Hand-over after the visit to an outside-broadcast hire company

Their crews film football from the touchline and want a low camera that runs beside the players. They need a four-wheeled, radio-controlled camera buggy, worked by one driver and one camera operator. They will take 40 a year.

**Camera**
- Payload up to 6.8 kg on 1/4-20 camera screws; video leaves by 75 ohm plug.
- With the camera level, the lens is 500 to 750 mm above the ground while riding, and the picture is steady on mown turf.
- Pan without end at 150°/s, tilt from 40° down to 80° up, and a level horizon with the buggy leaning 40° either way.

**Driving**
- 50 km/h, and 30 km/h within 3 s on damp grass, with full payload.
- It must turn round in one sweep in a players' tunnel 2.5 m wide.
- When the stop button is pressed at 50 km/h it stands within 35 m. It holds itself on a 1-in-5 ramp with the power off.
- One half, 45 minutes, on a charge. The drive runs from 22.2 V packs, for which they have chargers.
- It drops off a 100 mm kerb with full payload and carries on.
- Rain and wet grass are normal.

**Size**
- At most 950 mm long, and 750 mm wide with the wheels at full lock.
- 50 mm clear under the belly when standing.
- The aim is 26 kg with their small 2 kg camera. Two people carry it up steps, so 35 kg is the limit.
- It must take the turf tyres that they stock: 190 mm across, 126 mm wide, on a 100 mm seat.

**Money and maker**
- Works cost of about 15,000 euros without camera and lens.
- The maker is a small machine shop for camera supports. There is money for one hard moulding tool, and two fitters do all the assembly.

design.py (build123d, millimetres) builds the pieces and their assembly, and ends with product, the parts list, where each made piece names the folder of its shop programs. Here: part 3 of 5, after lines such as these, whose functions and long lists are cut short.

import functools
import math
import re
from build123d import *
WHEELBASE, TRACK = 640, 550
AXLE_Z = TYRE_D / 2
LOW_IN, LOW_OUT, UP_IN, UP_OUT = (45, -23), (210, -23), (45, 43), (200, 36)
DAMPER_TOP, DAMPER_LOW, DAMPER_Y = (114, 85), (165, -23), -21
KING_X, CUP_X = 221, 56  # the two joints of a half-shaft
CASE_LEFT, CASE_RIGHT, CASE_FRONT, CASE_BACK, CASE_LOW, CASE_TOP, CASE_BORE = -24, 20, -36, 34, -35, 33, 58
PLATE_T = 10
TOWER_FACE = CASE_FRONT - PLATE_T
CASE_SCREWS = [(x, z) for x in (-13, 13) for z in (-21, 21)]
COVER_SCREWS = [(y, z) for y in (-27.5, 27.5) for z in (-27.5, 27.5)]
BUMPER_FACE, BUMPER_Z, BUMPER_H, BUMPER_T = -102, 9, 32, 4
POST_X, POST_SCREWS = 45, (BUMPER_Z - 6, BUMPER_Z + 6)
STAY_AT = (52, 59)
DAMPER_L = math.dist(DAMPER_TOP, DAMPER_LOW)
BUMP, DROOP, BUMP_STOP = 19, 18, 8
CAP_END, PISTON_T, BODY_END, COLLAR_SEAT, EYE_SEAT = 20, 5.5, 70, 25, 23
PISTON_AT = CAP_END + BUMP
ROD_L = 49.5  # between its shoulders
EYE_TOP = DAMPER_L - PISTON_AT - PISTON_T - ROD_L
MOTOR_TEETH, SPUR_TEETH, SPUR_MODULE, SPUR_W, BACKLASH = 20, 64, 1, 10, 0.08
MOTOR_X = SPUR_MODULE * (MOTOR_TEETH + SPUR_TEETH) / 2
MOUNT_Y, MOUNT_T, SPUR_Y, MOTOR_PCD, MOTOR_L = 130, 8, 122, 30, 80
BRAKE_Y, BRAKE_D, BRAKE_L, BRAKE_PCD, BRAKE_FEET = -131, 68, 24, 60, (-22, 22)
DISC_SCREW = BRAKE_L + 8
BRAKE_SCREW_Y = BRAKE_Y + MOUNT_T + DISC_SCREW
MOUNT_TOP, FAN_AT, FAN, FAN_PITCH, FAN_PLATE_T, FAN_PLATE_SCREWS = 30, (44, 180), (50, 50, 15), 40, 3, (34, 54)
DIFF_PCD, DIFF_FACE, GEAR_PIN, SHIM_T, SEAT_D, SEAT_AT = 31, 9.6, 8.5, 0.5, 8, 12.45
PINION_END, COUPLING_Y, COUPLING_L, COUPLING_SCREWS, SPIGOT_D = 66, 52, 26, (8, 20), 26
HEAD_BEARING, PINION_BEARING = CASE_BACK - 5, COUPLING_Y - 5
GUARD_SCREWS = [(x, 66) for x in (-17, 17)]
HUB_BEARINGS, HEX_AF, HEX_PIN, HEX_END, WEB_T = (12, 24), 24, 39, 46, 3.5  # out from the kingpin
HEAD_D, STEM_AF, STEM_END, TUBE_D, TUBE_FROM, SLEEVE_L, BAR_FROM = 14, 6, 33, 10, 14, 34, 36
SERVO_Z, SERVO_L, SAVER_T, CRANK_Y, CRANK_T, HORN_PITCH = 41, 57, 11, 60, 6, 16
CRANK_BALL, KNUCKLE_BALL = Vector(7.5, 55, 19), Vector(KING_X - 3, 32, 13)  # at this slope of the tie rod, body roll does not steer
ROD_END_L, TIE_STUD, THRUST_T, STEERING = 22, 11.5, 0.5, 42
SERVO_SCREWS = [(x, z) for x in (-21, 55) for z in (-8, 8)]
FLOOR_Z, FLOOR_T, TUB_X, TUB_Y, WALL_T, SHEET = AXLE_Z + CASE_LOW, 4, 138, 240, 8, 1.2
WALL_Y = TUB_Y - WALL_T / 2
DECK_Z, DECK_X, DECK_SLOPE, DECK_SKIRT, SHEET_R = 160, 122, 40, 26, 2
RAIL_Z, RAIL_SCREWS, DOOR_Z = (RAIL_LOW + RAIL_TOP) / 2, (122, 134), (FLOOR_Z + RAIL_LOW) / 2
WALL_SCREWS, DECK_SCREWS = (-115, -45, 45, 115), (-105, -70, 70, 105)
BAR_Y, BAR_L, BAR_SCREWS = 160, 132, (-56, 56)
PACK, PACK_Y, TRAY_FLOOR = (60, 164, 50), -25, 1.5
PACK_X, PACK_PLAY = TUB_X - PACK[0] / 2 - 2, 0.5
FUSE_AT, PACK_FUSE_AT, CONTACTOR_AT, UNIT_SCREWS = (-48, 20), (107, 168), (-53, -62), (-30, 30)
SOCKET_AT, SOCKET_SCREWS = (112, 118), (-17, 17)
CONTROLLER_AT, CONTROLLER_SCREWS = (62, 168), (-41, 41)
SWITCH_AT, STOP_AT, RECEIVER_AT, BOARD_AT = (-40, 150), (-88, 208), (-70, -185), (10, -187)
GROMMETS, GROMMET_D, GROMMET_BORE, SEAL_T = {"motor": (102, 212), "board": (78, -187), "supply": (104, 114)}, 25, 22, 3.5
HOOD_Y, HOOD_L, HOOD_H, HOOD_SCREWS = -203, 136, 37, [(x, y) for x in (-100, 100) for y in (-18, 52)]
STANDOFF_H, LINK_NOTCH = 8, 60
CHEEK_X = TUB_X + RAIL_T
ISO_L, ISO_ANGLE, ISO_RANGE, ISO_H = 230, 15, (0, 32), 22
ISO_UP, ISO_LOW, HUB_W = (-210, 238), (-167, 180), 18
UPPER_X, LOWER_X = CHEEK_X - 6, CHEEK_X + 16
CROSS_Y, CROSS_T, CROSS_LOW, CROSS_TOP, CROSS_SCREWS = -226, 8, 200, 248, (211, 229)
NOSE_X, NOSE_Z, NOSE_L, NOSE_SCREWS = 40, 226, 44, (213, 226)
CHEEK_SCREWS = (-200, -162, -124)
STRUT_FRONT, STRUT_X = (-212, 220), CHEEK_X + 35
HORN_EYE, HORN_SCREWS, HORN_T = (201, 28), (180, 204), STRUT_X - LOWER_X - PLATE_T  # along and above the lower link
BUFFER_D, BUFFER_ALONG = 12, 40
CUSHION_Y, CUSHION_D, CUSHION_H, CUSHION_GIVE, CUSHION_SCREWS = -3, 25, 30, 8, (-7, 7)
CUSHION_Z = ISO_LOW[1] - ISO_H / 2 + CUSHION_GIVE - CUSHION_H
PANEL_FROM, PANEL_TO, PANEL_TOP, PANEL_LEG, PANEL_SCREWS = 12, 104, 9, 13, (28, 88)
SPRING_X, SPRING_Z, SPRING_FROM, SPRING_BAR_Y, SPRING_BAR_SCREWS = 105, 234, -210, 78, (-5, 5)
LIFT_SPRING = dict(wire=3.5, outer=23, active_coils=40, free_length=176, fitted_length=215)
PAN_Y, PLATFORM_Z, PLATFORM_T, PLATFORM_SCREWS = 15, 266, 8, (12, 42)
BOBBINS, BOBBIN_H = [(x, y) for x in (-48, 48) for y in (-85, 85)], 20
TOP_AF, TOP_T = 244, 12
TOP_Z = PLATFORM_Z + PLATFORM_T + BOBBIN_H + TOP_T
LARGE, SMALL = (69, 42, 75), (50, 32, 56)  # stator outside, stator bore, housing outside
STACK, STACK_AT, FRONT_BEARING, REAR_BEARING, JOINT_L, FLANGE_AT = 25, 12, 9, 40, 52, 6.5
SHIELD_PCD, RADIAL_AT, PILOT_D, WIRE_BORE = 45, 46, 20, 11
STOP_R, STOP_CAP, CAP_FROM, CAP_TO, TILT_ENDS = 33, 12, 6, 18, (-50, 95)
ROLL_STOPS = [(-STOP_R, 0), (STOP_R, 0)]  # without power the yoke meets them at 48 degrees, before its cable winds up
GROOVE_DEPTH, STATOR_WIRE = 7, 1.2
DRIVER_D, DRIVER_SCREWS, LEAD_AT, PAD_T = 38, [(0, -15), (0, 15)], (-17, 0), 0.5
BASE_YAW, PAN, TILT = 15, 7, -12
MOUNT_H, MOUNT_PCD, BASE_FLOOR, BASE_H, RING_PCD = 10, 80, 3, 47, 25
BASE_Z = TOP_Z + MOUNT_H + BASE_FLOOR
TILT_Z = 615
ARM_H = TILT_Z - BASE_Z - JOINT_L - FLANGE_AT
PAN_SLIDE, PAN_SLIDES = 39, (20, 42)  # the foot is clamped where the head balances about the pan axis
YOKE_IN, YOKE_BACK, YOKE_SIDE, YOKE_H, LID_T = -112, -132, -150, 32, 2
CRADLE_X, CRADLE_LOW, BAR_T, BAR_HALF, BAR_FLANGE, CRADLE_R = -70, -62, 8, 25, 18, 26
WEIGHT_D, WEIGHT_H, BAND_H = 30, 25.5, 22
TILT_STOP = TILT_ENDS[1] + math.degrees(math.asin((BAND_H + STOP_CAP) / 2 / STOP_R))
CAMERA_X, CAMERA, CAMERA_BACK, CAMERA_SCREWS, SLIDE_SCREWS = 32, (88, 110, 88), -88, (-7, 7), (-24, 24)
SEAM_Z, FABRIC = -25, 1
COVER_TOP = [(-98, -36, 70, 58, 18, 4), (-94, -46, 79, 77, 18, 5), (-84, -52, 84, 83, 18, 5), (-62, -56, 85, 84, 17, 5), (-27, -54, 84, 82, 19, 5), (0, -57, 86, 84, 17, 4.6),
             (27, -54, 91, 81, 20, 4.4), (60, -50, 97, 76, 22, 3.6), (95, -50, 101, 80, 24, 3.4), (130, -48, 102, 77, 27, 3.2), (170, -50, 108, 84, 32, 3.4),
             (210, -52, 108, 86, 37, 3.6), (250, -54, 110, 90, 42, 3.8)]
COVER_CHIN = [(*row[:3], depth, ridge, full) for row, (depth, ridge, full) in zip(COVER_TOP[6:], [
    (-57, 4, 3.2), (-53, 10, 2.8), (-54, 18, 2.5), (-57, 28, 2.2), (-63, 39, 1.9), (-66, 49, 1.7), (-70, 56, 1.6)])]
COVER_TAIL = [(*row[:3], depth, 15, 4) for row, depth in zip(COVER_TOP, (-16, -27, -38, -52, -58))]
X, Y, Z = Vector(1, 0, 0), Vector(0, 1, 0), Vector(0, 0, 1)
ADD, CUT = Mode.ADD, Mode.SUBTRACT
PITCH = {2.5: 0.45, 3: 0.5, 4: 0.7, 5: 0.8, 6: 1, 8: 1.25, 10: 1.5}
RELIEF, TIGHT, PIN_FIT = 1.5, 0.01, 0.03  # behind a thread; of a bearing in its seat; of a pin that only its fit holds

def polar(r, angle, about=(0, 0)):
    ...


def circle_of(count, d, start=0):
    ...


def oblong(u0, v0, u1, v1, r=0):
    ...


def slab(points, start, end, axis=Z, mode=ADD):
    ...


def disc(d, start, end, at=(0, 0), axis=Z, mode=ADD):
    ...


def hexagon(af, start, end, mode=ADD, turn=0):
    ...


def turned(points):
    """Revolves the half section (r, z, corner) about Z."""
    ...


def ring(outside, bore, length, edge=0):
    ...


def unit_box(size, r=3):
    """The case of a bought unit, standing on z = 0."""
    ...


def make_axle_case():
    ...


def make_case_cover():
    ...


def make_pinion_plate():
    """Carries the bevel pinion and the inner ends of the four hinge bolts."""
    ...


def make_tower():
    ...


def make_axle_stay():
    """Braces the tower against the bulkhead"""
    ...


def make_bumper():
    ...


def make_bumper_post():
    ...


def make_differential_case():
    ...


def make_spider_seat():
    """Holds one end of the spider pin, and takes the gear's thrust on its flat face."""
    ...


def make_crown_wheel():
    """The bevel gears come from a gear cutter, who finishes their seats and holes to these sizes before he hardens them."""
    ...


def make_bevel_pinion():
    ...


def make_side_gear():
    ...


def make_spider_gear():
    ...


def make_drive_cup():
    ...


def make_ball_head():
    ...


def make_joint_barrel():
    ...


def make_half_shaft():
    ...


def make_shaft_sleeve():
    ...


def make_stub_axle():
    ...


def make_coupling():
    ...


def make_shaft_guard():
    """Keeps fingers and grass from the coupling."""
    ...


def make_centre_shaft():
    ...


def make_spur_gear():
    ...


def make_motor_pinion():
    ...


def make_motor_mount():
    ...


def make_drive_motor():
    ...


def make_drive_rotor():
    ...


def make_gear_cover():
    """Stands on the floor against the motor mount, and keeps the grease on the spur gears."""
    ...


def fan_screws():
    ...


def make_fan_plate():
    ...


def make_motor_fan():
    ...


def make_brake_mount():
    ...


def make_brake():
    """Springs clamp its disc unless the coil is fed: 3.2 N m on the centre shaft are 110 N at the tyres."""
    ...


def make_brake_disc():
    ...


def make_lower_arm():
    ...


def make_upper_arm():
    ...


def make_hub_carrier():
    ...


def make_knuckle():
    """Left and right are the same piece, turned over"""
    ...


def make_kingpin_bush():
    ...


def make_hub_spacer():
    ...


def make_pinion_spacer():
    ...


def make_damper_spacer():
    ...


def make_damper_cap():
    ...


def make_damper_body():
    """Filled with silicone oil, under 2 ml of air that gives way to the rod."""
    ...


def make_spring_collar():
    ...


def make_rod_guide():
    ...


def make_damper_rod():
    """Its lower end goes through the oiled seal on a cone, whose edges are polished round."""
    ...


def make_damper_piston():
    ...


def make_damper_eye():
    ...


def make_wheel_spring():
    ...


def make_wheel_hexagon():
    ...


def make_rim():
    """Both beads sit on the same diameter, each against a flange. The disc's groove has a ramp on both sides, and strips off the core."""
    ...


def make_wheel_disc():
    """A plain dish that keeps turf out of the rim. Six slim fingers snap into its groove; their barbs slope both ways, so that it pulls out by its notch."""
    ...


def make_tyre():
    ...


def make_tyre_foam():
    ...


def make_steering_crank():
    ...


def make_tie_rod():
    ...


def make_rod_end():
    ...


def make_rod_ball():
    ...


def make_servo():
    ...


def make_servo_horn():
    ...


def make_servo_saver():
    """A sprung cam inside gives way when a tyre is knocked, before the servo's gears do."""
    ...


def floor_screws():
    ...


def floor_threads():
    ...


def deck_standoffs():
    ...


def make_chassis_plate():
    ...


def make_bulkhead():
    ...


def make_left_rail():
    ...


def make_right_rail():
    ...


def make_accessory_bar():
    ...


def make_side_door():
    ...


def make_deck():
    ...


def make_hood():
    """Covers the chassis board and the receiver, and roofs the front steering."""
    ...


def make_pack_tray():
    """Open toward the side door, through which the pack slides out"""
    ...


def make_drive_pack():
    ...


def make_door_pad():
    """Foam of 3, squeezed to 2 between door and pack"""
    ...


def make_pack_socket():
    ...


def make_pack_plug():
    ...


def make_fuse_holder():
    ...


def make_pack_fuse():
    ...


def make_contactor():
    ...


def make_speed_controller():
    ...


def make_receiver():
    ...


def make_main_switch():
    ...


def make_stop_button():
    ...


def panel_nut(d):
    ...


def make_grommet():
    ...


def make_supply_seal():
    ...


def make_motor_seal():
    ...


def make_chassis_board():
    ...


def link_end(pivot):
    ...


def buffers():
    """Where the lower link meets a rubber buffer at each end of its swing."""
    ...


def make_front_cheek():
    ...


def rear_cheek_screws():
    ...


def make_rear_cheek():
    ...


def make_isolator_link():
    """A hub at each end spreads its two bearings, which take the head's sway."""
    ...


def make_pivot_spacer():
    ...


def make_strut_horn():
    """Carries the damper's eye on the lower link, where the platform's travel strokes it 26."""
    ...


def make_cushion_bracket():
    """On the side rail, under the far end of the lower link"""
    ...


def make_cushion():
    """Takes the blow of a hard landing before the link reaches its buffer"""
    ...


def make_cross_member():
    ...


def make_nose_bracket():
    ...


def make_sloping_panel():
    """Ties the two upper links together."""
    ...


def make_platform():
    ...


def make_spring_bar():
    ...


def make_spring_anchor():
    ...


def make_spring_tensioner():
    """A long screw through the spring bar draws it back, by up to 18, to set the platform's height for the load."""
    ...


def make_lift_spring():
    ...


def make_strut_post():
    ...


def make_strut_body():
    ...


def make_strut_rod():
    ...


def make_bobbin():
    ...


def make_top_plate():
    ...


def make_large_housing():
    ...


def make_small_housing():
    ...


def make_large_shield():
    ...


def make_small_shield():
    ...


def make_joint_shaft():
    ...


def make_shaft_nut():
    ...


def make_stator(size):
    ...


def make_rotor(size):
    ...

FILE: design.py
def make_lens():
    """Along Z from its mount, with the zoom, focus and iris motors in the grip on its right"""
    with BuildPart() as part:
        turned([(0, 0), (28, 0), (28, 10), (35, 12), (35, 40), (37, 40), (37, 62), (35, 62), (35, 96), (39, 98), (39, 126), (37, 126), (37, 140),
                (43, 180), (41.5, 180), (35, 140), (35, 132), (0, 132)])
        slab(oblong(30, -20, 56, 26, 12), 16, 100)
    return part.part


def make_lens_glass():
    with BuildPart() as part:
        turned([(0, 132), (35, 132), (35, 134), (16, 140, 60), (0, 140)])
    return part.part


def make_inertial_sensor():
    with BuildPart() as part:
        unit_box((22, 22, 8), 2)
    return part.part


def cover_section(row, inset):
    """An arch from the right seam over the ridge to the left seam, with the creases of slack cloth."""
    y, left, right, height, ridge, full = row
    up = math.copysign(1, height)
    points = []
    for k in range(19):
        c, s = polar(1, 10 * k)
        size = (abs(c) ** full + abs(s) ** full) ** (-1 / full) * (1 - 0.02 * s * (1 + math.sin(1.3 * k + y / 22)))
        half = (right - ridge if c > 0 else ridge - left) - inset
        points.append((ridge + half * c * size, y, SEAM_Z + up * (abs(height) - inset) * s * size))
    under = [(x, y, SEAM_Z - up * (2 + inset)) for x in (left + inset, right - inset)]
    arch = Edge.make_spline([Vector(p) for p in (under[1], *points, under[0])], parameters=[-0.25, *range(19), 18.25])
    return Face(Wire([arch, Edge.make_line(*under)]))


def untrimmed(rows, closed):
    """The cloth runs on past each open end."""
    return [(rows[0][0] - 30, *rows[0][1:])] * (not closed) + [*rows, (rows[-1][0] + 30, *rows[-1][1:])]


def cover_room(rows, closed):
    """The inside of a panel. Where the cloth rounds a closed end, its thickness lies more along y."""
    slopes = [80, 55, 15] * closed + [0] * (len(rows) + 2)
    with BuildPart(mode=Mode.PRIVATE) as part:
        loft([cover_section((row[0] + along, *row[1:]), inset) for row, slope in zip(untrimmed(rows, closed), slopes) for inset, along in [polar(FABRIC, slope)]])
    return part.part


def cover_panel(rows, closed):
    with BuildPart() as part:
        loft([cover_section(row, 0) for row in untrimmed(rows, closed)])
        add(cover_room(rows, closed), mode=CUT)
        slab(oblong(-200, rows[0][0] - closed, 200, rows[-1][0]), *sorted((SEAM_Z, math.copysign(200, rows[0][3]))), mode=Mode.INTERSECT)
    return part.part


def make_cover_top():
    return cover_panel(COVER_TOP, True)


def make_cover_chin():
    return cover_panel(COVER_CHIN, False)


def make_cover_tail():
    return cover_panel(COVER_TAIL, True)


def make_cover_pad():
    """Holds the cover on the camera's top"""
    with BuildPart() as part:
        unit_box((40, 70, 12), 6)
    return part.part


# Standard parts

STANDOFF_D = 4.2


def shank(d, start, end):
    return [(0, end), (d / 2, end, -0.1 * d), (d / 2, start)]

@functools.cache
def make_standard(name):
    kind = name.split()[0]
    d, length = (*map(float, re.findall(r"[\d.]+", name.split()[1])), 0)[:2]
    key = {2.5: 2, 3: 2.5, 4: 3, 5: 4, 6: 5}.get(d)
    with BuildPart() as part:
        if kind == "ISO4762":
            r = {2.5: 4.5, 3: 5.5, 4: 7, 5: 8.5, 6: 10}[d] / 2
            turned([*shank(d, 0, -length), (r, 0), (r, d, -0.1 * d), (0, d)])
            hexagon(key, 0.45 * d, d, CUT)
        elif kind == "ISO7380":
            r = {2.5: 4.7, 3: 5.7, 4: 7.6, 5: 9.5, 6: 10.5}[d] / 2
            turned([*shank(d, 0, -length), (r, 0), (r, 0.1 * d), (0.62 * r, 0.55 * d, 0.5 * d), (0, 0.55 * d)])
            hexagon(0.8 * key, 0.2 * d, d, CUT)
        elif kind == "ISO10642":
            turned([*shank(d, -0.62 * d, -length), (1.12 * d, 0), (0, 0)])
            hexagon(0.8 * key, -0.44 * d, 0, CUT)
        elif kind == "ISO4026":
            turned([*shank(d, 0, -length), (0, 0)])
            hexagon(d / 2, -0.45 * d, 0, CUT)
        elif kind == "ISO2338":
            turned([(0, 0), (d / 2, 0, -0.1 * d), (d / 2, length, -0.1 * d), (0, length)])
        elif kind == "ISO10511":
            af, nut, top = {4: (7, 3.2, 5), 8: (13, 6.8, 9.2)}[d]
            hexagon(af, 0, nut)
            turned([(0, nut), (0.47 * af, nut), (0.4 * af, top), (0, top)])
            disc(d, 0, top, mode=CUT)
        elif kind == "ISO4017":
            turned([*shank(d, 0, -length), (0, 0)])
            hexagon(16, 0, 6.4)
        elif kind == "ISO4032":
            hexagon(16, 0, 8.4)
            disc(d, 0, 8.4, mode=CUT)
        elif kind == "ISO7089":
            turned(oblong(0.525 * d, 0, d, 0.2 * d))
        elif kind == "INSERT":
            turned(oblong(d / 2, -length, d / 2 + 0.5, 0))
        elif kind == "STANDOFF":
            turned(oblong(d / 2, 0, STANDOFF_D / 2, length))
        elif kind == "ORING":
            Torus((d + length) / 2, length / 2)
    return part.part


SHOULDER_THREAD = {5: (4, 8), 6: (5, 9.5), 8: (6, 11)}  # size, length


def make_shoulder_screw(d, length):
    size, end = SHOULDER_THREAD[d]
    with BuildPart() as part:
        turned([*shank(size, -length, -length - end), (d / 2 - 0.02, -length), (d / 2 - 0.02, 0), (d / 2 + 2, 0), (d / 2 + 2, 0.75 * d, -0.5), (0, 0.75 * d)])
        hexagon(d / 2, 0.3 * d, d, CUT)
    return part.part


def make_headed_screw(d, length, head, height):
    with BuildPart() as part:
        turned([*shank(d, 0, -length), (head / 2, 0), (head / 2, height, -0.6), (0, height)])
        hexagon(0.75 * d, height / 2, height, CUT)
    return part.part


# bore, inner ring outside, outer ring inside, outside, width
BEARINGS = {"608": (8, 12.5, 13.1, 22, 7), "688": (8, 10.6, 11.1, 16, 5), "6802": (15, 17.9, 18.4, 24, 5), "6805": (25, 28.8, 29.3, 37, 7), "6901": (12, 15.8, 16.4, 24, 6)}


def make_pivot_outer():
    with BuildPart() as part:
        turned([(5.55, -5), (8, -5, -0.3), (8, -1), (9, -1), (9, 0), (5.55, 0)])
    return part.part


def make_pivot_inner():
    with BuildPart() as part:
        turned(oblong(4, -5, 5.5, 1))
    return part.part


def make_circlip():
    with BuildPart() as part:
        turned(oblong(10.3, 0, 12.58, 1.2))
        slab(oblong(0, -2.5, 14, 2.5), 0, 1.2, mode=CUT)
    return part.part


# Places. Each is (tag, Location); the tag names the axle, corner, side or gimbal joint.

def at(origin, z=Z, x=None):
    return Location(Plane(origin=origin, x_dir=x, z_dir=z))


def flip(v, side):
    return v if v is None else Vector(Vector(v).X * side, Vector(v).Y, Vector(v).Z)


def xz(point, y=0):
    return Vector(point[0], y, point[1])


AXLES = {"front": Pos(0, -WHEELBASE / 2, AXLE_Z), "rear": Pos(0, WHEELBASE / 2, AXLE_Z) * Rot(0, 0, 180)}
CORNERS = {"front left": ("front", 1), "front right": ("front", -1), "rear right": ("rear", 1), "rear left": ("rear", -1)}
SIDES = {"left": 1, "right": -1}
WORLD, DECK = Location(), Pos(0, 0, DECK_Z)
BASE = Pos(0, PAN_Y, BASE_Z) * Rot(0, 0, BASE_YAW)
SADDLE = Pos(0, PAN_Y, TILT_Z - ARM_H) * Rot(0, 0, PAN)
ARM = SADDLE * Pos(0, PAN_SLIDE, 0)
YOKE = ARM * Pos(0, 0, ARM_H)
CRADLE = YOKE * Rot(TILT, 0, 0)
PANEL = Pos(0, *ISO_UP) * Rot(ISO_ANGLE, 0, 0)
STRUT_REAR = polar(HORN_EYE[1], ISO_ANGLE + 90, polar(HORN_EYE[0], ISO_ANGLE, ISO_LOW))
HOUSINGS = {"pan": BASE * at((0, 0, JOINT_L), Z, -Y), "roll": YOKE * at((0, YOKE_BACK - FLANGE_AT, 0), Y, Z), "tilt": YOKE * at((CRADLE_X - FLANGE_AT, 0, 0), X, Y)}
SHAFTS = {"pan": SADDLE * Pos(0, 0, -FLANGE_AT), "roll": HOUSINGS["roll"] * Rot(0, 0, 90), "tilt": CRADLE * at((CRADLE_X - FLANGE_AT, 0, 0), X, Y)}
LOCKS = {"roll": YOKE * at((0, YOKE_BACK, 0), -Y, -Z), "tilt": CRADLE * at((CRADLE_X, 0, 0), -X, -Y)}
DRIVERS = {tag: frame * at((0, 0, -JOINT_L - PAD_T), -Z, X) for tag, frame in HOUSINGS.items()}
GIMBAL_BODIES = {"pan stator": "platform", "pan rotor": "pan arm", "roll stator": "pan arm", "roll rotor": "yoke", "tilt stator": "yoke", "tilt rotor": "cradle"}


def within(frame, *spots, tag=""):
    return [(tag, frame * at(*spot)) for spot in spots]


def axles(*spots):
    return [place for tag, frame in AXLES.items() for place in within(frame, *spots, tag=tag)]


def corners(*spots):
    return [(tag, AXLES[axle] * at(*[flip(v, side) for v in spot])) for tag, (axle, side) in CORNERS.items() for spot in spots]


def turned_over(origin, x=X):
    """At each corner, upside down on one side of each axle."""
    return [(tag, AXLES[axle] * at(flip(origin, side), flip(x, side).cross(Y), flip(x, side))) for tag, (axle, side) in CORNERS.items()]


def sides(*spots, frame=WORLD):
    return [(tag, frame * at(*[flip(v, side) for v in spot])) for tag, side in SIDES.items() for spot in spots]


def joints(frames, *spots, only=("pan", "roll", "tilt")):
    return [place for tag in only for place in within(frames[tag], *(spots or [((0, 0, 0),)]), tag=tag)]


# The parts list. 'on' is the body that carries a copy; a * in it stands for the copy's tag.

PIECES, COPIES = {}, {}
AL, AL7, AL_SHEET, STEEL, STAINLESS, BRASS = "aluminium 6061-T6", "aluminium 7075-T6", "aluminium 5052-H32", "alloy steel 42CrMo4", "stainless steel 303", "brass C360"
BLACK, GREY, SILVER, NYLON, DARK_STEEL = "#1c1c1f anodised", "#47464b anodised", "#d6d3c8 anodised", "#161618 plastic", "blackened steel"


def listed(name, part, places, on, **entry):
    PIECES[name] = entry
    for tag, place in places:
        body = on.replace("*", tag)
        COPIES[f"{name}-{len(of(name)) + 1}"] = (name, tag, place, GIMBAL_BODIES.get(body, body))
    return [place * part for _, place in places]


def of(name, tag=""):
    return [copy for copy, (piece, where, _, _) in COPIES.items() if piece == name and where.startswith(tag)]


def made(name, part, places, on="chassis", material=AL, finish=BLACK, **more):
    return listed(name, part, places, on, folder=name.lower().replace(" ", "_"), material=material, finish=finish, **more)


def bought(name, sold_as, part, places, on="chassis", finish=NYLON, **more):
    return listed(name, part, places, on, bought=sold_as, finish=finish, **more)


def standard(name, size, places, on="chassis", finish=DARK_STEEL):
    return bought(name, size, make_standard(size), places, on, finish)


def thread(male, d, start, end, pitch=None):
    start, end = ((0, 0, v) if isinstance(v, (int, float)) else v for v in (start, end))
    return {"male": male, "d": d, "pitch": pitch or PITCH[d], "from": start, "to": end}


def shoulder(name, d, length, places, on="chassis"):
    size, end = SHOULDER_THREAD[d]
    return bought(name, f"shoulder screw {d} x {length}, M{size}, class 12.9, hardened, blackened", make_shoulder_screw(d, length), places, on, DARK_STEEL,
                  material=STEEL, threads=[thread(True, size, -length, -length - end)])


def hard_pin(name, d, length, places, on):
    return bought(name, f"hardened dowel pin ISO 8734 {d} m6 x {length}", make_standard(f"ISO2338 {d}x{length}"), places, on, "steel", material="bearing steel 100Cr6")


def race(name, size, places, on="chassis"):
    bore, inner, outer, outside, width = BEARINGS[size]
    part = ring(inner, bore, width) if name.endswith("inner") else ring(outside, outer, width, 0.3)
    return bought(name, f"BEARING {size}", part, places, on, "steel")


def gear(name, sold_as, part, places, on):
    return bought(name, f"{sold_as}, cut to drawing", part, places, on, "steel", material="case-hardening steel 16MnCr5")


if __name__ == "__main__":
    ORIGIN, BRIGHT = Vector(), "stainless steel"
    lean = (xz(DAMPER_TOP) - xz(DAMPER_LOW)).normalized()
    tie = (KNUCKLE_BALL - CRANK_BALL).normalized()
    rise = Vector(0, *polar(1, ISO_ANGLE))
    strut = (Vector(0, *STRUT_REAR) - Vector(0, *STRUT_FRONT)).normalized()
    cheek_face, spring_to = CHEEK_X + PLATE_T, SPRING_FROM + LIFT_SPRING["fitted_length"]

    def on_damper(down):
        return corners((xz(DAMPER_TOP, DAMPER_Y) - lean * down, lean, Y.cross(lean)))

    def on_axle(*xs, way=X):
        return corners(*[((x, 0, 0), way, Z) for x in xs])

    def on_deck(*points, z=0):
        return within(DECK, *[((*p, z),) for p in points])

    def hub_middle(x):
        """The hubs stand out from each link away from its cheek."""
        return x + math.copysign(HUB_W - PLATE_T, x - CHEEK_X) / 2

    def pivot_rings(x, *pivots):
        return sides(*[((hub_middle(x) + way.X * HUB_W / 2, *p), way) for p in pivots for way in (X, -X)])

    def in_cradle(*spots):
        return within(CRADLE, *spots)

    def stacked(*stacks):
        return in_cradle(*[((*p, way.Z * (BAND_H / 2 + k * WEIGHT_H)), way) for p in stacks for k in (0, 1) for way in (Z, -Z)])

    case_bearings, pinion_bearings = axles(((15, 0, 0), X), ((-15, 0, 0), -X)), axles(((0, PINION_BEARING, 0), Y))
    head_bearings, brake_place = axles(((0, HEAD_BEARING, 0), Y)), at((0, BRAKE_Y + MOUNT_T, AXLE_Z), Y, Z)
    shaft_bearing, hub_bearings = within(WORLD, *[((0, y, AXLE_Z), Y) for y in (MOUNT_Y, BRAKE_Y)]), on_axle(*[KING_X + x for x in HUB_BEARINGS])
    motor_place, servo_place = within(WORLD, ((MOTOR_X, MOUNT_Y + MOUNT_T, AXLE_Z), Y, Z)), axles(((0, CRANK_Y + CRANK_T, SERVO_Z),))
    pinion_flat, fan_place = xz(polar(1, 90 - 180 / MOTOR_TEETH)), Pos(*FAN_AT, AXLE_Z + MOUNT_TOP)
    ring_place, lens_place = within(BASE, ((0, 0, -BASE_FLOOR - MOUNT_H),)), in_cradle(((CAMERA_X, CAMERA_BACK + CAMERA[1], 0), Y, X))
    roll_stops, tilt_stop = joints(HOUSINGS, *[(p,) for p in ROLL_STOPS], only=("roll",)), joints(HOUSINGS, (polar(STOP_R, TILT_STOP),), only=("tilt",))
    stack_top = BAND_H / 2 + 2 * WEIGHT_H
    MOTOR, SERVO = "sensored brushless motor 56 mm, 800 rpm/V, 22.2 V 2 kW", "steering servo 18 to 32 V, 6 N m, 1.8 A at stall, metal gears"
    PIVOT, STRUT, ROD_END = "flanged ball bearing F688-2RS 8 x 16 x 5, wide inner ring", "adjustable hydraulic damper 15 x 50, to 800 N", "ball rod end M5, bore 4"
    CABLE_BUSH, PLUNGER, STOP_RUBBER = "slit silicone grommet 11 x 6 x 5", "indexing plunger M8 with rest position", "rubber end cap 12 x 12, bore 6, 80 Shore A"
    SLIP_RING, CAMERA_UNIT = "capsule slip ring, 12 ways of 2 A", "broadcast box camera 24 V 15 W with servo zoom lens"
    LARGE_MOTOR, SMALL_MOTOR = "frameless torque motor 69 x 25, 24 V, 1.7 N m", "frameless torque motor 50 x 25, 24 V, 0.95 N m"
    BRAKE = "spring-applied brake 68 mm, 3.2 N m, 6000 rpm, coil 24 V 10 W"
    sleeve = dict(finish="black rubber", material="silicone")
    bearing_steel = dict(finish="steel", material="bearing steel 100Cr6")

    assembly = Compound(children=[
        *made("Chassis plate", make_chassis_plate(), within(WORLD, ((0, 0, FLOOR_Z - FLOOR_T),))),  # Chassis plate
        *standard("Floor screw", "ISO10642 M4x10", within(WORLD, *[((*p, FLOOR_Z - FLOOR_T), -Z) for p in floor_screws()])),  # Floor screw
        *made("Axle case", make_axle_case(), axles((ORIGIN,))),  # Axle case
        *made("Case cover", make_case_cover(), axles((ORIGIN,))),  # Case cover
        *standard("Cover screw", "ISO4762 M3x10", axles(*[((-CASE_LEFT, *p), X) for p in COVER_SCREWS])),  # Cover screw
        *made("Pinion plate", make_pinion_plate(), axles((ORIGIN,))),  # Pinion plate
        *standard("Plate screw", "ISO10642 M4x16", axles(*[(xz(p, CASE_BACK + PLATE_T), Y) for p in CASE_SCREWS])),  # Plate screw
        *made("Tower", make_tower(), axles((ORIGIN,))),  # Tower
        *standard("Tower screw", "ISO10642 M4x16", axles(*[(xz(p, TOWER_FACE), -Y) for p in CASE_SCREWS])),  # Tower screw
        *made("Bumper post", make_bumper_post(), axles(*[((x, TOWER_FACE, BUMPER_Z),) for x in (POST_X, -POST_X)])),  # Bumper post
        *standard("Post screw", "ISO4762 M4x20", corners(*[((POST_X, CASE_FRONT, z), Y) for z in POST_SCREWS])),  # Post screw
        *made("Bumper", make_bumper(), axles(((0, BUMPER_FACE, BUMPER_Z), -Y, X)), material=AL_SHEET, finish=SILVER),  # Bumper
        *standard("Bumper screw", "ISO10642 M4x12", corners(*[((POST_X, BUMPER_FACE, z), -Y) for z in POST_SCREWS]), finish=BRIGHT),  # Bumper screw

        *made("Differential case", make_differential_case(), axles((ORIGIN, X, Z)), "* differential", AL7, SILVER),  # Differential case
        *gear("Crown wheel", "bevel gear module 1.25, 43 teeth", make_crown_wheel(), axles((ORIGIN, X, Y)), "* differential"),  # Crown wheel
        *standard("Crown screw", "ISO10642 M3x10", axles(*[((13, *p), X) for p in circle_of(4, DIFF_PCD, 45)]), "* differential"),  # Crown screw
        *made("Spider seat", make_spider_seat(), axles((Z * SEAT_AT, Z), (Z * -SEAT_AT, -Z)), "* differential", "phosphor bronze", "bronze"),  # Spider seat
        *bought("Gear shim", "shim ring DIN 988 8 x 14 x 0.5", ring(14, 8.05, SHIM_T), axles(((-DIFF_FACE - SHIM_T, 0, 0), X)), "* differential", "steel", material="spring steel"),  # Gear shim
        *hard_pin("Spider pin", 4, 35, axles(((0, 0, -17.5),)), "* differential"),  # Spider pin
        *standard("Grease plug", "ISO4026 M5x5", axles(((1 - GEAR_PIN, 0, 18),)), "* differential"),  # Grease plug
        *gear("Spider gear", "bevel gear module 1, 12 teeth", make_spider_gear(), axles((ORIGIN, Z, polar(1, 15))), "* upper spider"),  # Spider gear
        *gear("Spider gear", "bevel gear module 1, 12 teeth", make_spider_gear(), axles((ORIGIN, -Z, polar(1, 15))), "* lower spider"),  # Spider gear
        *gear("Side gear", "bevel gear module 1, 18 teeth", make_side_gear(), on_axle(0), "* cup"),  # Side gear
        *made("Drive cup", make_drive_cup(), on_axle(0), "* cup", STEEL, DARK_STEEL),  # Drive cup
        *hard_pin("Gear pin", 2, 12, corners(((GEAR_PIN, 0, -6),)), "* cup"),  # Gear pin
        *race("Case bearing outer", "6802", case_bearings),  # Case bearing outer
        *race("Case bearing inner", "6802", case_bearings, "* differential"),  # Case bearing inner
        *gear("Bevel pinion", "bevel pinion shaft module 1.25, 13 teeth", make_bevel_pinion(), axles((ORIGIN, Y, -X)), "centre shaft"),  # Bevel pinion
        *race("Pinion bearing outer", "688", pinion_bearings),  # Pinion bearing outer
        *race("Pinion bearing inner", "688", pinion_bearings, "centre shaft"),  # Pinion bearing inner
        *race("Head bearing outer", "608", head_bearings),  # Head bearing outer
        *race("Head bearing inner", "608", head_bearings, "centre shaft"),  # Head bearing inner
        *made("Pinion spacer", make_pinion_spacer(), axles(((0, HEAD_BEARING + 7, 0), Y)), "centre shaft", STAINLESS, BRIGHT),  # Pinion spacer
        *made("Coupling", make_coupling(), axles(((0, COUPLING_Y, 0), Y, Z)), "centre shaft", STEEL, DARK_STEEL),  # Coupling
        *standard("Coupling screw", "ISO4026 M4x5", axles(*[((0, COUPLING_Y + y, 8.2),) for y in COUPLING_SCREWS]), "centre shaft"),  # Coupling screw
        *made("Shaft guard", make_shaft_guard(), axles((ORIGIN,)), material="PA12", finish=NYLON),  # Shaft guard
        *standard("Guard screw", "ISO7380 M4x8", axles(*[((*p, CASE_LOW + 4),) for p in GUARD_SCREWS])),  # Guard screw
        *made("Centre shaft", make_centre_shaft(), within(WORLD, ((0, 0, AXLE_Z), Z, Y)), "centre shaft", "hardened shaft steel", "steel"),  # Centre shaft
        *race("Shaft bearing outer", "688", shaft_bearing),  # Shaft bearing outer
        *race("Shaft bearing inner", "688", shaft_bearing, "centre shaft"),  # Shaft bearing inner
        *made("Spur gear", make_spur_gear(), within(WORLD, ((0, SPUR_Y, AXLE_Z), -Y, Z)), "centre shaft", STEEL, DARK_STEEL),  # Spur gear
        *standard("Spur screw", "ISO4026 M5x8", within(WORLD, ((0, SPUR_Y - SPUR_W - 4, AXLE_Z + 11.2),)), "centre shaft"),  # Spur screw
        *made("Motor mount", make_motor_mount(), within(WORLD, ((0, MOUNT_Y, AXLE_Z),))),  # Motor mount
        *bought("Drive motor", MOTOR, make_drive_motor(), motor_place, finish="#2a6fb5 anodised", grams=600,
                threads=[thread(False, 4, (*p, 0), (*p, 9.5)) for p in circle_of(4, MOTOR_PCD, 45)]),  # Drive motor
        *bought("Drive rotor", MOTOR, make_drive_rotor(), within(WORLD, ((MOTOR_X, MOUNT_Y + MOUNT_T, AXLE_Z), Y, pinion_flat)), "motor", "steel", grams=250),  # Drive rotor
        *standard("Motor screw", "ISO4762 M4x16", within(Pos(MOTOR_X, MOUNT_Y, AXLE_Z), *[(xz(p), -Y) for p in circle_of(4, MOTOR_PCD, 45)])),  # Motor screw
        *made("Motor pinion", make_motor_pinion(), within(WORLD, ((MOTOR_X, SPUR_Y, AXLE_Z), -Y, pinion_flat)), "motor", STEEL, DARK_STEEL),  # Motor pinion
        *standard("Pinion screw", "ISO4026 M4x5", within(Pos(MOTOR_X, SPUR_Y - SPUR_W - 4, AXLE_Z), (pinion_flat * 8.2, pinion_flat)), "motor"),  # Pinion screw
        *made("Gear cover", make_gear_cover(), within(WORLD, ((0, 0, AXLE_Z),)), material="PA12", finish=NYLON),  # Gear cover
        *made("Fan plate", make_fan_plate(), within(fan_place, (ORIGIN,)), material=AL_SHEET),  # Fan plate
        *standard("Fan plate screw", "ISO4762 M3x8", within(WORLD, *[((x, MOUNT_Y + MOUNT_T / 2, AXLE_Z + MOUNT_TOP + FAN_PLATE_T),) for x in FAN_PLATE_SCREWS])),  # Fan plate screw
        *bought("Motor fan", "fan 50 x 15, 24 V 3 W, IP68", make_motor_fan(), within(fan_place, ((0, 0, FAN_PLATE_T),)), grams=30),  # Motor fan
        *standard("Fan screw", "ISO4762 M3x20", within(fan_place, *[((*p, FAN_PLATE_T + FAN[2]),) for p in fan_screws()])),  # Fan screw
        *made("Brake mount", make_brake_mount(), within(WORLD, ((0, BRAKE_Y, AXLE_Z),))),  # Brake mount
        *bought("Brake", BRAKE, make_brake(), within(brake_place, (ORIGIN,)), finish="zinc steel", grams=360),  # Brake
        *bought("Brake disc", BRAKE, make_brake_disc(), within(brake_place, (ORIGIN,)), "centre shaft", "steel", grams=50,
                threads=[thread(False, 4, (8, 0, DISC_SCREW), (3.5, 0, DISC_SCREW))]),  # Brake disc
        *standard("Brake screw", "ISO4762 M4x30", within(brake_place, *[((*p, BRAKE_L),) for p in circle_of(3, BRAKE_PCD)])),  # Brake screw
        *standard("Disc screw", "ISO4026 M4x5", within(WORLD, ((0, BRAKE_SCREW_Y, AXLE_Z + 8.2),)), "centre shaft"),  # Disc screw

        *made("Half shaft", make_half_shaft(), on_axle(CUP_X + BAR_FROM), "* half-shaft", STEEL, "nickel"),  # Half shaft
        *made("Shaft sleeve", make_shaft_sleeve(), on_axle(CUP_X + TUBE_FROM) + on_axle(KING_X - TUBE_FROM, way=-X), "* half-shaft", STEEL, "nickel"),  # Shaft sleeve
        *made("Ball head", make_ball_head(), on_axle(CUP_X), "* inner head", STEEL, "nickel"),  # Ball head
        *made("Ball head", make_ball_head(), on_axle(KING_X, way=-X), "* half-shaft", STEEL, "nickel"),  # Ball head
        *made("Joint barrel", make_joint_barrel(), on_axle(CUP_X, way=Y), "* inner barrel", "phosphor bronze", "bronze"),  # Joint barrel
        *made("Joint barrel", make_joint_barrel(), on_axle(KING_X, way=Y), "* outer barrel", "phosphor bronze", "bronze"),  # Joint barrel
        *hard_pin("Cross pin", 3, 20, corners(((CUP_X, 0, -10),)), "* inner barrel"),  # Cross pin
        *hard_pin("Cross pin", 3, 20, corners(((KING_X, 0, -10),)), "* outer barrel"),  # Cross pin
        *made("Lower arm", make_lower_arm(), turned_over(xz(LOW_IN)), "* lower arm"),  # Lower arm
        *made("Upper arm", make_upper_arm(), turned_over(xz(UP_IN), xz(UP_OUT) - xz(UP_IN)), "* upper arm"),  # Upper arm
        *shoulder("Hinge bolt", 6, 80, corners((xz(LOW_IN, TOWER_FACE), -Y), (xz(UP_IN, TOWER_FACE), -Y))),  # Hinge bolt
        *shoulder("Lower pivot", 5, 40, corners((xz(LOW_OUT, -28), -Y)), "* lower arm"),  # Lower pivot
        *shoulder("Upper pivot", 5, 12, corners((xz(UP_OUT, -8), -Y)), "* upper arm"),  # Upper pivot
        *made("Hub carrier", make_hub_carrier(), corners(((KING_X, 0, 0), Z, X)), "* carrier", AL7),  # Hub carrier
        *made("Knuckle", make_knuckle(), turned_over((KING_X, 0, 0)), "* knuckle", AL7),  # Knuckle
        *bought("Thrust washer", "PTFE thrust washer 12 x 6 x 0.5", ring(12, 6.05, THRUST_T), corners(((KING_X, 0, 17), Z), ((KING_X, 0, -17), -Z)), "* knuckle",
                material="PTFE"),  # Thrust washer
        *made("Kingpin bush", make_kingpin_bush(), corners(((KING_X, 0, 17), Z), ((KING_X, 0, -17), -Z)), "* knuckle", STAINLESS, BRIGHT),  # Kingpin bush
        *standard("Kingpin screw", "ISO7380 M4x12", corners(((KING_X, 0, 23.3), Z), ((KING_X, 0, -23.3), -Z)), "* knuckle"),  # Kingpin screw
        *race("Hub bearing outer", "6901", hub_bearings, "* knuckle"),  # Hub bearing outer
        *race("Hub bearing inner", "6901", hub_bearings, "* wheel"),  # Hub bearing inner
        *bought("Hub circlip", "circlip DIN 472 24 x 1.2", make_circlip(), on_axle(KING_X + HUB_BEARINGS[1] + 6.02), "* knuckle", DARK_STEEL,
                material="spring steel", flexible=True),  # Hub circlip
        *made("Stub axle", make_stub_axle(), on_axle(KING_X), "* wheel", STEEL, DARK_STEEL),  # Stub axle
        *made("Hub spacer", make_hub_spacer(), on_axle(KING_X + HUB_BEARINGS[0] + 6), "* wheel", STAINLESS, BRIGHT),  # Hub spacer
        *made("Wheel hexagon", make_wheel_hexagon(), on_axle(KING_X), "* wheel", AL7),  # Wheel hexagon
        *standard("Hexagon pin", "ISO2338 4x22", corners(((KING_X + HEX_PIN, 0, -11),)), "* wheel", "steel"),  # Hexagon pin
        *made("Rim", make_rim(), on_axle(TRACK / 2), "* wheel", "PA6", NYLON),  # Rim
        *bought("Tyre", "slick turf tyre 190 x 126", make_tyre(), on_axle(TRACK / 2), "* wheel", "#101012 rubber", material="rubber NR"),  # Tyre
        *bought("Tyre foam", "foam tyre insert 190", make_tyre_foam(), on_axle(TRACK / 2), "* wheel", "grey foam", material="foam", grams=80),  # Tyre foam
        *standard("Wheel washer", "ISO7089 M8", on_axle(KING_X + HEX_END + WEB_T), "* wheel"),  # Wheel washer
        *standard("Wheel nut", "ISO10511 M8", on_axle(KING_X + HEX_END + WEB_T + 1.6), "* wheel"),  # Wheel nut
        *made("Wheel disc", make_wheel_disc(), on_axle(TRACK / 2), "* wheel", "PA12", "#6b6d70 plastic"),  # Wheel disc

        *made("Damper cap", make_damper_cap(), on_damper(0), "* damper", AL7, SILVER, threads=[thread(True, 16, -15, -CAP_END, 1)]),  # Damper cap
        *made("Damper body", make_damper_body(), on_damper(0), "* damper", AL7, GREY,
              threads=[thread(False, 16, -13, -CAP_END - 1, 1), thread(True, 20, -13, -35, 1)]),  # Damper body
        *made("Spring collar", make_spring_collar(), on_damper(COLLAR_SEAT), "* damper", AL7, SILVER, threads=[thread(False, 20, 0, 4, 1)]),  # Spring collar
        *standard("Rod seal", "ORING 4.8x1.5", on_damper(BODY_END - 4), "* damper", "black rubber"),  # Rod seal
        *standard("Cap seal", "ORING 14x1.5", on_damper(14), "* damper", "black rubber"),  # Cap seal
        *made("Rod guide", make_rod_guide(), on_damper(BODY_END), "* damper", "phosphor bronze", "bronze"),  # Rod guide
        *made("Damper piston", make_damper_piston(), on_damper(PISTON_AT + PISTON_T), "* damper rod", "phosphor bronze", "bronze",
              threads=[thread(False, 4, 0, PISTON_T)]),  # Damper piston
        *made("Damper rod", make_damper_rod(), on_damper(DAMPER_L - EYE_TOP), "* damper rod", "hardened shaft steel", "steel",
              threads=[thread(True, 4, -RELIEF, -7), thread(True, 4, ROD_L + RELIEF, ROD_L + PISTON_T)]),  # Damper rod
        *made("Damper eye", make_damper_eye(), on_damper(DAMPER_L), "* damper rod", AL7, threads=[thread(False, 4, EYE_TOP, EYE_TOP - 8.5)]),  # Damper eye
        *bought("Bump stop", "rubber bump stop 12 x 5 x 8", ring(12, 5, BUMP_STOP), on_damper(DAMPER_L - EYE_TOP), "* damper rod", "black rubber", material="rubber NBR"),  # Bump stop
        *made("Wheel spring", make_wheel_spring(), on_damper(DAMPER_L - EYE_SEAT), "* damper", "spring steel", DARK_STEEL),  # Wheel spring
        *made("Damper spacer", make_damper_spacer(), corners((xz(DAMPER_TOP, CASE_FRONT), Y))),  # Damper spacer
        *shoulder("Damper bolt", 5, 30, corners((xz(DAMPER_TOP, TOWER_FACE), -Y))),  # Damper bolt
        *standard("Damper nut", "ISO10511 M4", corners((xz(DAMPER_TOP, DAMPER_Y + 5), Y)), finish=BRIGHT),  # Damper nut
        *shoulder("Eye bolt", 5, 16, corners((xz(DAMPER_LOW, -32), -Y)), "* lower arm"),  # Eye bolt

        *bought("Servo", SERVO, make_servo(), servo_place, grams=190),  # Servo
        *bought("Servo horn", SERVO, make_servo_horn(), servo_place, "* crank", "steel", grams=6, threads=[thread(False, 3, (0, 3, 0), (0, 11, 0))]),  # Servo horn
        *bought("Servo saver", "sprung overload hub for a splined output, gives at 8 N m", make_servo_saver(), servo_place, "* crank", SILVER, grams=24,
                threads=[thread(False, 3, (x, 0, 0), (x, 6, 0)) for x in (HORN_PITCH / 2, -HORN_PITCH / 2)]),  # Servo saver
        *standard("Saver screw", "ISO7380 M3x12", axles(((0, CRANK_Y + CRANK_T - 3, SERVO_Z), -Y)), "* crank"),  # Saver screw
        *standard("Servo screw", "ISO4762 M3x10", axles(*[((x, WHEELBASE / 2 - TUB_Y - 3, SERVO_Z + z), -Y) for x, z in SERVO_SCREWS])),  # Servo screw
        *made("Steering crank", make_steering_crank(), axles(((0, CRANK_Y, SERVO_Z),)), "* crank", AL7),  # Steering crank
        *standard("Crank screw", "ISO4762 M3x10", axles(*[((x, CRANK_Y, SERVO_Z), -Y) for x in (HORN_PITCH / 2, -HORN_PITCH / 2)]), "* crank"),  # Crank screw
        *made("Tie rod", make_tie_rod(), corners((CRANK_BALL + tie * ROD_END_L, tie)), "* tie rod", AL7, SILVER),  # Tie rod
        *bought("Rod end", ROD_END, make_rod_end(), corners((CRANK_BALL, Y - tie * tie.Y, tie), (KNUCKLE_BALL, Z - tie * tie.Z, -tie)), "* tie rod",
                material="PA6-GF30", threads=[thread(False, 5, (ROD_END_L, 0, 0), (ROD_END_L - TIE_STUD - 1.3, 0, 0))]),  # Rod end
        *bought("Rod ball", ROD_END, make_rod_ball(), axles((CRANK_BALL, Y), (flip(CRANK_BALL, -1), Y)), "* crank", **bearing_steel),  # Rod ball
        *bought("Rod ball", ROD_END, make_rod_ball(), corners((KNUCKLE_BALL,)), "* knuckle", **bearing_steel),  # Rod ball
        *standard("Crank ball screw", "ISO7380 M4x16", axles(*[(flip(CRANK_BALL, side) - Y * 5, -Y) for side in (1, -1)]), "* crank"),  # Crank ball screw
        *standard("Knuckle ball screw", "ISO7380 M4x16", corners((KNUCKLE_BALL + Z * 5,)), "* knuckle"),  # Knuckle ball screw

        *made("Bulkhead", make_bulkhead(), axles(((0, WHEELBASE / 2 - WALL_Y, -AXLE_Z),))),  # Bulkhead
        *made("Axle stay", make_axle_stay(), corners((xz(STAY_AT, CASE_FRONT), Y)), material=AL7),  # Axle stay
        *standard("Stay screw", "ISO7380 M4x16", corners((xz(STAY_AT, TOWER_FACE), -Y), (xz(STAY_AT, WHEELBASE / 2 - TUB_Y + WALL_T), Y)), finish=BRIGHT),  # Stay screw
        *made("Left rail", make_left_rail(), within(WORLD, ((TUB_X, 0, RAIL_Z),))),  # Left rail
        *made("Right rail", make_right_rail(), within(WORLD, ((-TUB_X, 0, RAIL_Z),))),  # Right rail
        *standard("Rail screw", "ISO7380 M4x20", sides(*[((CHEEK_X, y, z), X) for y in (WALL_Y, -WALL_Y) for z in RAIL_SCREWS])),  # Rail screw
        *made("Accessory bar", make_accessory_bar(), sides(((CHEEK_X, BAR_Y, RAIL_Z), Z, X)), finish=SILVER),  # Accessory bar
        *standard("Accessory screw", "ISO4762 M5x20", sides(*[((CHEEK_X + 8, BAR_Y + y, RAIL_Z), X) for y in BAR_SCREWS]), finish=BRIGHT),  # Accessory screw
        *made("Side door", make_side_door(), within(WORLD, ((TUB_X, 0, FLOOR_Z), X, Y), ((-TUB_X, 0, FLOOR_Z), -X, -Y)), material=AL_SHEET),  # Side door
        *bought("Door pad", "self-adhesive foam pad 120 x 36 x 3", make_door_pad(), sides(((TUB_X, PACK_Y, FLOOR_Z + TRAY_FLOOR + PACK[2] / 2), -X, Y)),
                finish="grey foam", material="foam"),  # Door pad
        *bought("Door screw", "knurled thumb screw M4 x 8", make_headed_screw(4, 8, 14, 4), sides(*[((TUB_X + SHEET, y, DOOR_Z), X) for y in (WALL_Y, -WALL_Y)]),
                finish=DARK_STEEL, material=STAINLESS, threads=[thread(True, 4, 0, -8)]),  # Door screw
        *made("Pack tray", make_pack_tray(), sides(((PACK_X, PACK_Y, FLOOR_Z), Z, X)), material="PA12", finish=NYLON),  # Pack tray
        *bought("Drive pack", "lithium-polymer battery 22.2 V 8 Ah with protection and thermistor", make_drive_pack(), sides(((PACK_X, PACK_Y, FLOOR_Z + TRAY_FLOOR),)),
                finish="#2b3a55 plastic", grams=1000),  # Drive pack
        *bought("Pack socket", "keyed connector pair XT90, 90 A", make_pack_socket(), sides(((*SOCKET_AT, FLOOR_Z), Z, -Y)), finish="#e0b422 plastic", grams=12),  # Pack socket
        *bought("Pack plug", "keyed connector pair XT90, 90 A", make_pack_plug(), sides(((*SOCKET_AT, FLOOR_Z), Z, -Y)), finish="#e0b422 plastic", grams=8),  # Pack plug
        *bought("Pack fuse", "fuse holder 32 V with a MIDI fuse of 60 A", make_pack_fuse(), sides(((*PACK_FUSE_AT, FLOOR_Z),)), grams=22),  # Pack fuse
        *bought("Fuse holder", "two-way fuse holder 32 V, with fuses of 100 A and 7.5 A", make_fuse_holder(), within(WORLD, ((*FUSE_AT, FLOOR_Z),)), grams=45),  # Fuse holder
        *bought("Contactor", "contactor 150 A, coil 24 V, with precharge", make_contactor(), within(WORLD, ((*CONTACTOR_AT, FLOOR_Z),)), grams=140),  # Contactor
        *standard("Tray screw", "ISO7380 M4x8", within(WORLD, *[((*p, FLOOR_Z + 4),) for p in floor_threads()])),  # Tray screw
        *made("Deck", make_deck(), on_deck((0, 0)), material=AL_SHEET, finish=GREY),  # Deck

        *standard("Deck screw", "ISO7380 M4x8", on_deck(*[(x, y) for x in DECK_SCREWS for y in (WALL_Y, -WALL_Y)])),  # Deck screw
        *standard("Deck standoff", "STANDOFF M3x8", on_deck(*deck_standoffs(), z=-SHEET), finish=BRIGHT),  # Deck standoff
        *bought("Grommet", f"rubber grommet {GROMMET_D} x {SHEET}", make_grommet(), on_deck(*GROMMETS.values()), finish="black rubber", material="rubber EPDM"),  # Grommet
        *made("Supply seal", make_supply_seal(), on_deck(GROMMETS["supply"], z=-(SHEET + SEAL_T) / 2), **sleeve),  # Supply seal
        *made("Motor seal", make_motor_seal(), on_deck(GROMMETS["motor"], z=-(SHEET + SEAL_T) / 2), **sleeve),  # Motor seal
        *bought("Speed controller", "sensored speed controller 25 V 160 A", make_speed_controller(), on_deck(CONTROLLER_AT), finish=BLACK, grams=240),  # Speed controller
        *standard("Controller screw", "ISO4762 M3x8", on_deck(*deck_standoffs()[8:], z=STANDOFF_H - SHEET + 3)),  # Controller screw
        *bought("Main switch", "battery isolating switch 150 A", make_main_switch(), on_deck(SWITCH_AT), finish="#b3261e plastic", grams=70,
                threads=[thread(True, 22, 0, -12, 1.5)]),  # Main switch
        *bought("Switch nut", "panel nut M22 x 1.5", panel_nut(22), on_deck(SWITCH_AT, z=-SHEET - 4), material="PA6", threads=[thread(False, 22, 0, 4, 1.5)]),  # Switch nut
        *bought("Stop button", "emergency stop button 16 mm, 24 V 3 A", make_stop_button(), on_deck(STOP_AT), finish="#b3261e plastic", grams=25,
                threads=[thread(True, 16, 0, -12, 1)]),  # Stop button
        *bought("Button nut", "panel nut M16 x 1", panel_nut(16), on_deck(STOP_AT, z=-SHEET - 4), material="PA6", threads=[thread(False, 16, 0, 4, 1)]),  # Button nut
        *made("Chassis board", make_chassis_board(), on_deck(BOARD_AT, z=STANDOFF_H - SHEET), material="FR4", finish="green"),  # Chassis board
        *standard("Chassis board screw", "ISO4762 M3x6", on_deck(*deck_standoffs()[:4], z=STANDOFF_H - SHEET + 1.6)),  # Chassis board screw
        *bought("Drive receiver", "radio receiver 868 MHz 3.3 V", make_receiver(), on_deck(RECEIVER_AT), grams=15),  # Drive receiver
        *made("Hood", make_hood(), on_deck((0, HOOD_Y)), material="PA12", finish=NYLON),  # Hood
        *standard("Hood screw", "ISO4762 M3x8", on_deck(*deck_standoffs()[4:8], z=STANDOFF_H - SHEET + 3)),  # Hood screw

        *made("Front cheek", make_front_cheek(), sides(((CHEEK_X + PLATE_T / 2, 0, 0),))),  # Front cheek
        *standard("Cheek screw", "ISO7380 M6x20", sides(*[((cheek_face, y, RAIL_Z), X) for y in CHEEK_SCREWS]), finish=BRIGHT),  # Cheek screw
        *made("Cross member", make_cross_member(), within(WORLD, ((0, CROSS_Y, 0),)), finish=GREY),  # Cross member
        *standard("Cross screw", "ISO7380 M5x16", sides(*[((cheek_face - PLATE_T / 2, CROSS_Y - CROSS_T, z), -Y) for z in CROSS_SCREWS]), finish=BRIGHT),  # Cross screw
        *made("Nose bracket", make_nose_bracket(), within(WORLD, ((0, CROSS_Y - CROSS_T, NOSE_Z),))),  # Nose bracket
        *standard("Nose screw", "ISO7380 M6x12", sides(((NOSE_X, CROSS_Y - CROSS_T - 6, NOSE_Z), -Y)), finish=BRIGHT),  # Nose screw
        *standard("Tip screw", "ISO7380 M5x8", within(WORLD, *[((0, CROSS_Y - CROSS_T - NOSE_L, z), -Y) for z in NOSE_SCREWS]), finish=BRIGHT),  # Tip screw
        *made("Isolator link", make_isolator_link(), sides(((UPPER_X, *ISO_UP), -X, rise)), "upper links", finish=GREY),  # Isolator link
        *made("Isolator link", make_isolator_link(), sides(((LOWER_X, *ISO_LOW), X, rise)), "* lower link", finish=GREY),  # Isolator link
        *bought("Pivot bearing outer", PIVOT, make_pivot_outer(), pivot_rings(UPPER_X, ISO_UP) + pivot_rings(UPPER_X, link_end(ISO_UP)), "upper links", **bearing_steel),  # Pivot bearing outer
        *bought("Pivot bearing outer", PIVOT, make_pivot_outer(), pivot_rings(LOWER_X, ISO_LOW) + pivot_rings(LOWER_X, link_end(ISO_LOW)), "* lower link", **bearing_steel),  # Pivot bearing outer
        *[copy for x, pivot in ((UPPER_X, ISO_UP), (LOWER_X, ISO_LOW)) for end, on in ((pivot, "chassis"), (link_end(pivot), "platform"))
          for copy in bought("Pivot bearing inner", PIVOT, make_pivot_inner(), pivot_rings(x, end), on, **bearing_steel)],  # Pivot bearing inner
        *[copy for x, pivot in ((UPPER_X, ISO_UP), (LOWER_X, ISO_LOW)) for end, on in ((pivot, "chassis"), (link_end(pivot), "platform"))
          for copy in made("Pivot spacer", make_pivot_spacer(), sides(((hub_middle(x) - HUB_W / 2 + 5, *end), X)), on, STAINLESS, BRIGHT)],  # Pivot spacer
        *shoulder("Front pivot", 8, HUB_W + 2, sides(((CHEEK_X - HUB_W - 2, *ISO_UP), -X), ((cheek_face + HUB_W + 2, *ISO_LOW), X))),  # Front pivot
        *shoulder("Rear pivot", 8, HUB_W + 2, sides(((CHEEK_X - HUB_W - 2, *link_end(ISO_UP)), -X), ((cheek_face + HUB_W + 2, *link_end(ISO_LOW)), X)), "platform"),  # Rear pivot
        *bought("Buffer", "polyurethane buffer sleeve 12 x 6 x 12, 90 Shore A", ring(BUFFER_D, 5.96, 12), sides(*[((cheek_face, *p), X) for p in buffers()]),
                finish="black rubber", material="TPU"),  # Buffer
        *shoulder("Buffer screw", 6, 12, sides(*[((cheek_face + 12, *p), X) for p in buffers()])),  # Buffer screw
        *made("Cushion bracket", make_cushion_bracket(), sides(((CHEEK_X, CUSHION_Y, RAIL_Z), Z, X))),  # Cushion bracket
        *standard("Cushion screw", "ISO7380 M5x16", sides(*[((CHEEK_X + 7, CUSHION_Y + y, RAIL_Z), X) for y in CUSHION_SCREWS])),  # Cushion screw
        *bought("Cushion", "rubber bump stop 25 x 30 with stud M6", make_cushion(), sides(((LOWER_X, CUSHION_Y, CUSHION_Z),)), finish="black rubber", material="rubber NR",
                threads=[thread(True, 6, 0, -9)]),  # Cushion
        *made("Sloping panel", make_sloping_panel(), within(PANEL, ((0, 0, PANEL_TOP),)), "upper links", AL_SHEET),  # Sloping panel
        *standard("Panel screw", "ISO7380 M4x10", sides(*[((UPPER_X - PLATE_T / 2 - SHEET, y, 0), -X) for y in PANEL_SCREWS], frame=PANEL), "upper links"),  # Panel screw
        *made("Rear cheek", make_rear_cheek(), sides(((CHEEK_X + PLATE_T / 2, 0, 0),)), "platform"),  # Rear cheek
        *made("Platform", make_platform(), within(WORLD, ((0, PAN_Y, PLATFORM_Z),)), "platform"),  # Platform
        *made("Spring bar", make_spring_bar(), within(WORLD, ((0, SPRING_BAR_Y, SPRING_Z),)), "platform"),  # Spring bar
        *standard("Platform screw", "ISO7380 M4x20", sides(*[((cheek_face, *p), X) for p in rear_cheek_screws()]), "platform", BRIGHT),  # Platform screw
        *made("Spring anchor", make_spring_anchor(), sides(((SPRING_X, CROSS_Y, SPRING_Z), Y, X)), material=STAINLESS, finish=BRIGHT, threads=[thread(True, 5, 0, -7.5)]),  # Spring anchor
        *made("Lift spring", make_lift_spring(), sides(((SPRING_X, SPRING_FROM, SPRING_Z), Y, X)), material="spring steel", finish=DARK_STEEL),  # Lift spring
        *made("Spring tensioner", make_spring_tensioner(), sides(((SPRING_X, spring_to, SPRING_Z), Y, X)), "platform", STAINLESS, BRIGHT),  # Spring tensioner
        *standard("Tension screw", "ISO4017 M10x50", sides(((SPRING_X, SPRING_BAR_Y + 6, SPRING_Z), Y)), "platform"),  # Tension screw
        *standard("Tension nut", "ISO4032 M10", sides(((SPRING_X, SPRING_BAR_Y - 6, SPRING_Z), -Y)), "platform"),  # Tension nut
        *made("Strut post", make_strut_post(), within(WORLD, ((cheek_face, *STRUT_FRONT), X, Z)), "chassis", STEEL, DARK_STEEL, threads=[thread(True, 6, -RELIEF, -9.5)]),  # Strut post
        *made("Strut horn", make_strut_horn(), within(WORLD, ((LOWER_X + PLATE_T / 2, *ISO_LOW), X, rise)), "left lower link", finish=GREY),  # Strut horn
        *standard("Horn screw", "ISO10642 M4x16", within(WORLD, *[((STRUT_X - 5, *polar(s, ISO_ANGLE, ISO_LOW)), X) for s in HORN_SCREWS]), "left lower link", BRIGHT),  # Horn screw
        *shoulder("Strut bolt", 5, 10, within(WORLD, ((STRUT_X + 5, *STRUT_FRONT), X))),  # Strut bolt
        *shoulder("Strut bolt", 5, 10, within(WORLD, ((STRUT_X + 5, *STRUT_REAR), X)), "left lower link"),  # Strut bolt
        *bought("Strut body", STRUT, make_strut_body(), within(WORLD, ((STRUT_X, *STRUT_FRONT), strut, X)), "strut", "chrome", grams=95),  # Strut body
        *bought("Strut rod", STRUT, make_strut_rod(), within(WORLD, ((STRUT_X, *STRUT_REAR), -strut, X)), "strut rod", "chrome", grams=35),  # Strut rod
        *bought("Bobbin", "rubber vibration mount 30 x 20, M6", make_bobbin(), within(Pos(0, PAN_Y, PLATFORM_Z + PLATFORM_T), *[(p,) for p in BOBBINS]), "platform",
                "#3a3a3a rubber", grams=35, threads=[thread(False, 6, 0, 7.5), thread(False, 6, BOBBIN_H, BOBBIN_H - 7.5)]),  # Bobbin
        *standard("Bobbin screw", "ISO7380 M6x14", within(Pos(0, PAN_Y), *[((*p, z), way) for z, way in ((PLATFORM_Z, -Z), (TOP_Z - 4, Z)) for p in BOBBINS]), "platform"),  # Bobbin screw
        *made("Top plate", make_top_plate(), within(WORLD, ((0, PAN_Y, TOP_Z),)), "platform"),  # Top plate
        *standard("Mount screw", "ISO4762 M5x20", within(Pos(0, PAN_Y, TOP_Z - TOP_T), *[(p, -Z) for p in circle_of(4, MOUNT_PCD, 45)]), "platform", BRIGHT),  # Mount screw

        *made("Large housing", make_large_housing(), joints(HOUSINGS, only=("pan", "roll")), "* stator"),  # Large housing
        *made("Small housing", make_small_housing(), joints(HOUSINGS, only=("tilt",)), "* stator"),  # Small housing
        *made("Large shield", make_large_shield(), joints(HOUSINGS, only=("pan", "roll")), "* stator"),  # Large shield
        *made("Small shield", make_small_shield(), joints(HOUSINGS, only=("tilt",)), "* stator"),  # Small shield
        *standard("Shield screw", "ISO10642 M3x8", [place for size, only in ((LARGE, ("pan", "roll")), (SMALL, ("tilt",))) for place in
                                                    joints(HOUSINGS, *[((*p, -RADIAL_AT), p) for p in circle_of(3, size[2])], only=only)], "* stator"),  # Shield screw
        *bought("Large stator", LARGE_MOTOR, make_stator(LARGE), joints(HOUSINGS, only=("pan", "roll")), "* stator", "copper", grams=330),  # Large stator
        *bought("Large rotor", LARGE_MOTOR, make_rotor(LARGE), joints(SHAFTS, only=("pan", "roll")), "* rotor", "steel", grams=120),  # Large rotor
        *bought("Small stator", SMALL_MOTOR, make_stator(SMALL), joints(HOUSINGS, only=("tilt",)), "* stator", "copper", grams=170),  # Small stator
        *bought("Small rotor", SMALL_MOTOR, make_rotor(SMALL), joints(SHAFTS, only=("tilt",)), "* rotor", "steel", grams=50),  # Small rotor
        *made("Joint shaft", make_joint_shaft(), joints(SHAFTS), "* rotor", AL7, threads=[thread(True, 15, -REAR_BEARING - 5, -REAR_BEARING - 9, 1)]),  # Joint shaft
        *race("Output bearing outer", "6805", joints(HOUSINGS, ((0, 0, -FRONT_BEARING),)), "* stator"),  # Output bearing outer
        *race("Output bearing inner", "6805", joints(SHAFTS, ((0, 0, -FRONT_BEARING),)), "* rotor"),  # Output bearing inner
        *race("Tail bearing outer", "6802", joints(HOUSINGS, ((0, 0, -REAR_BEARING - 5),)), "* stator"),  # Tail bearing outer
        *race("Tail bearing inner", "6802", joints(SHAFTS, ((0, 0, -REAR_BEARING - 5),)), "* rotor"),  # Tail bearing inner
        *made("Shaft nut", make_shaft_nut(), joints(SHAFTS, ((0, 0, -REAR_BEARING - 5),)), "* rotor", STAINLESS, BRIGHT, threads=[thread(False, 15, 0, -4, 1)]),  # Shaft nut
        *bought("Encoder ring", "encoder magnet ring 20 x 12 x 1.4, diametric", ring(20, 12, 1.4), joints(SHAFTS, ((0, 0, -REAR_BEARING - 10.4),)), "* rotor", "nickel", grams=2),  # Encoder ring
        *bought("Lead sleeve", "silicone sleeve 4.5 x 3 x 5", ring(4.5, 3, JOINT_L - REAR_BEARING - GROOVE_DEPTH), joints(HOUSINGS, ((*LEAD_AT, -JOINT_L),)), "* stator", **sleeve),  # Lead sleeve
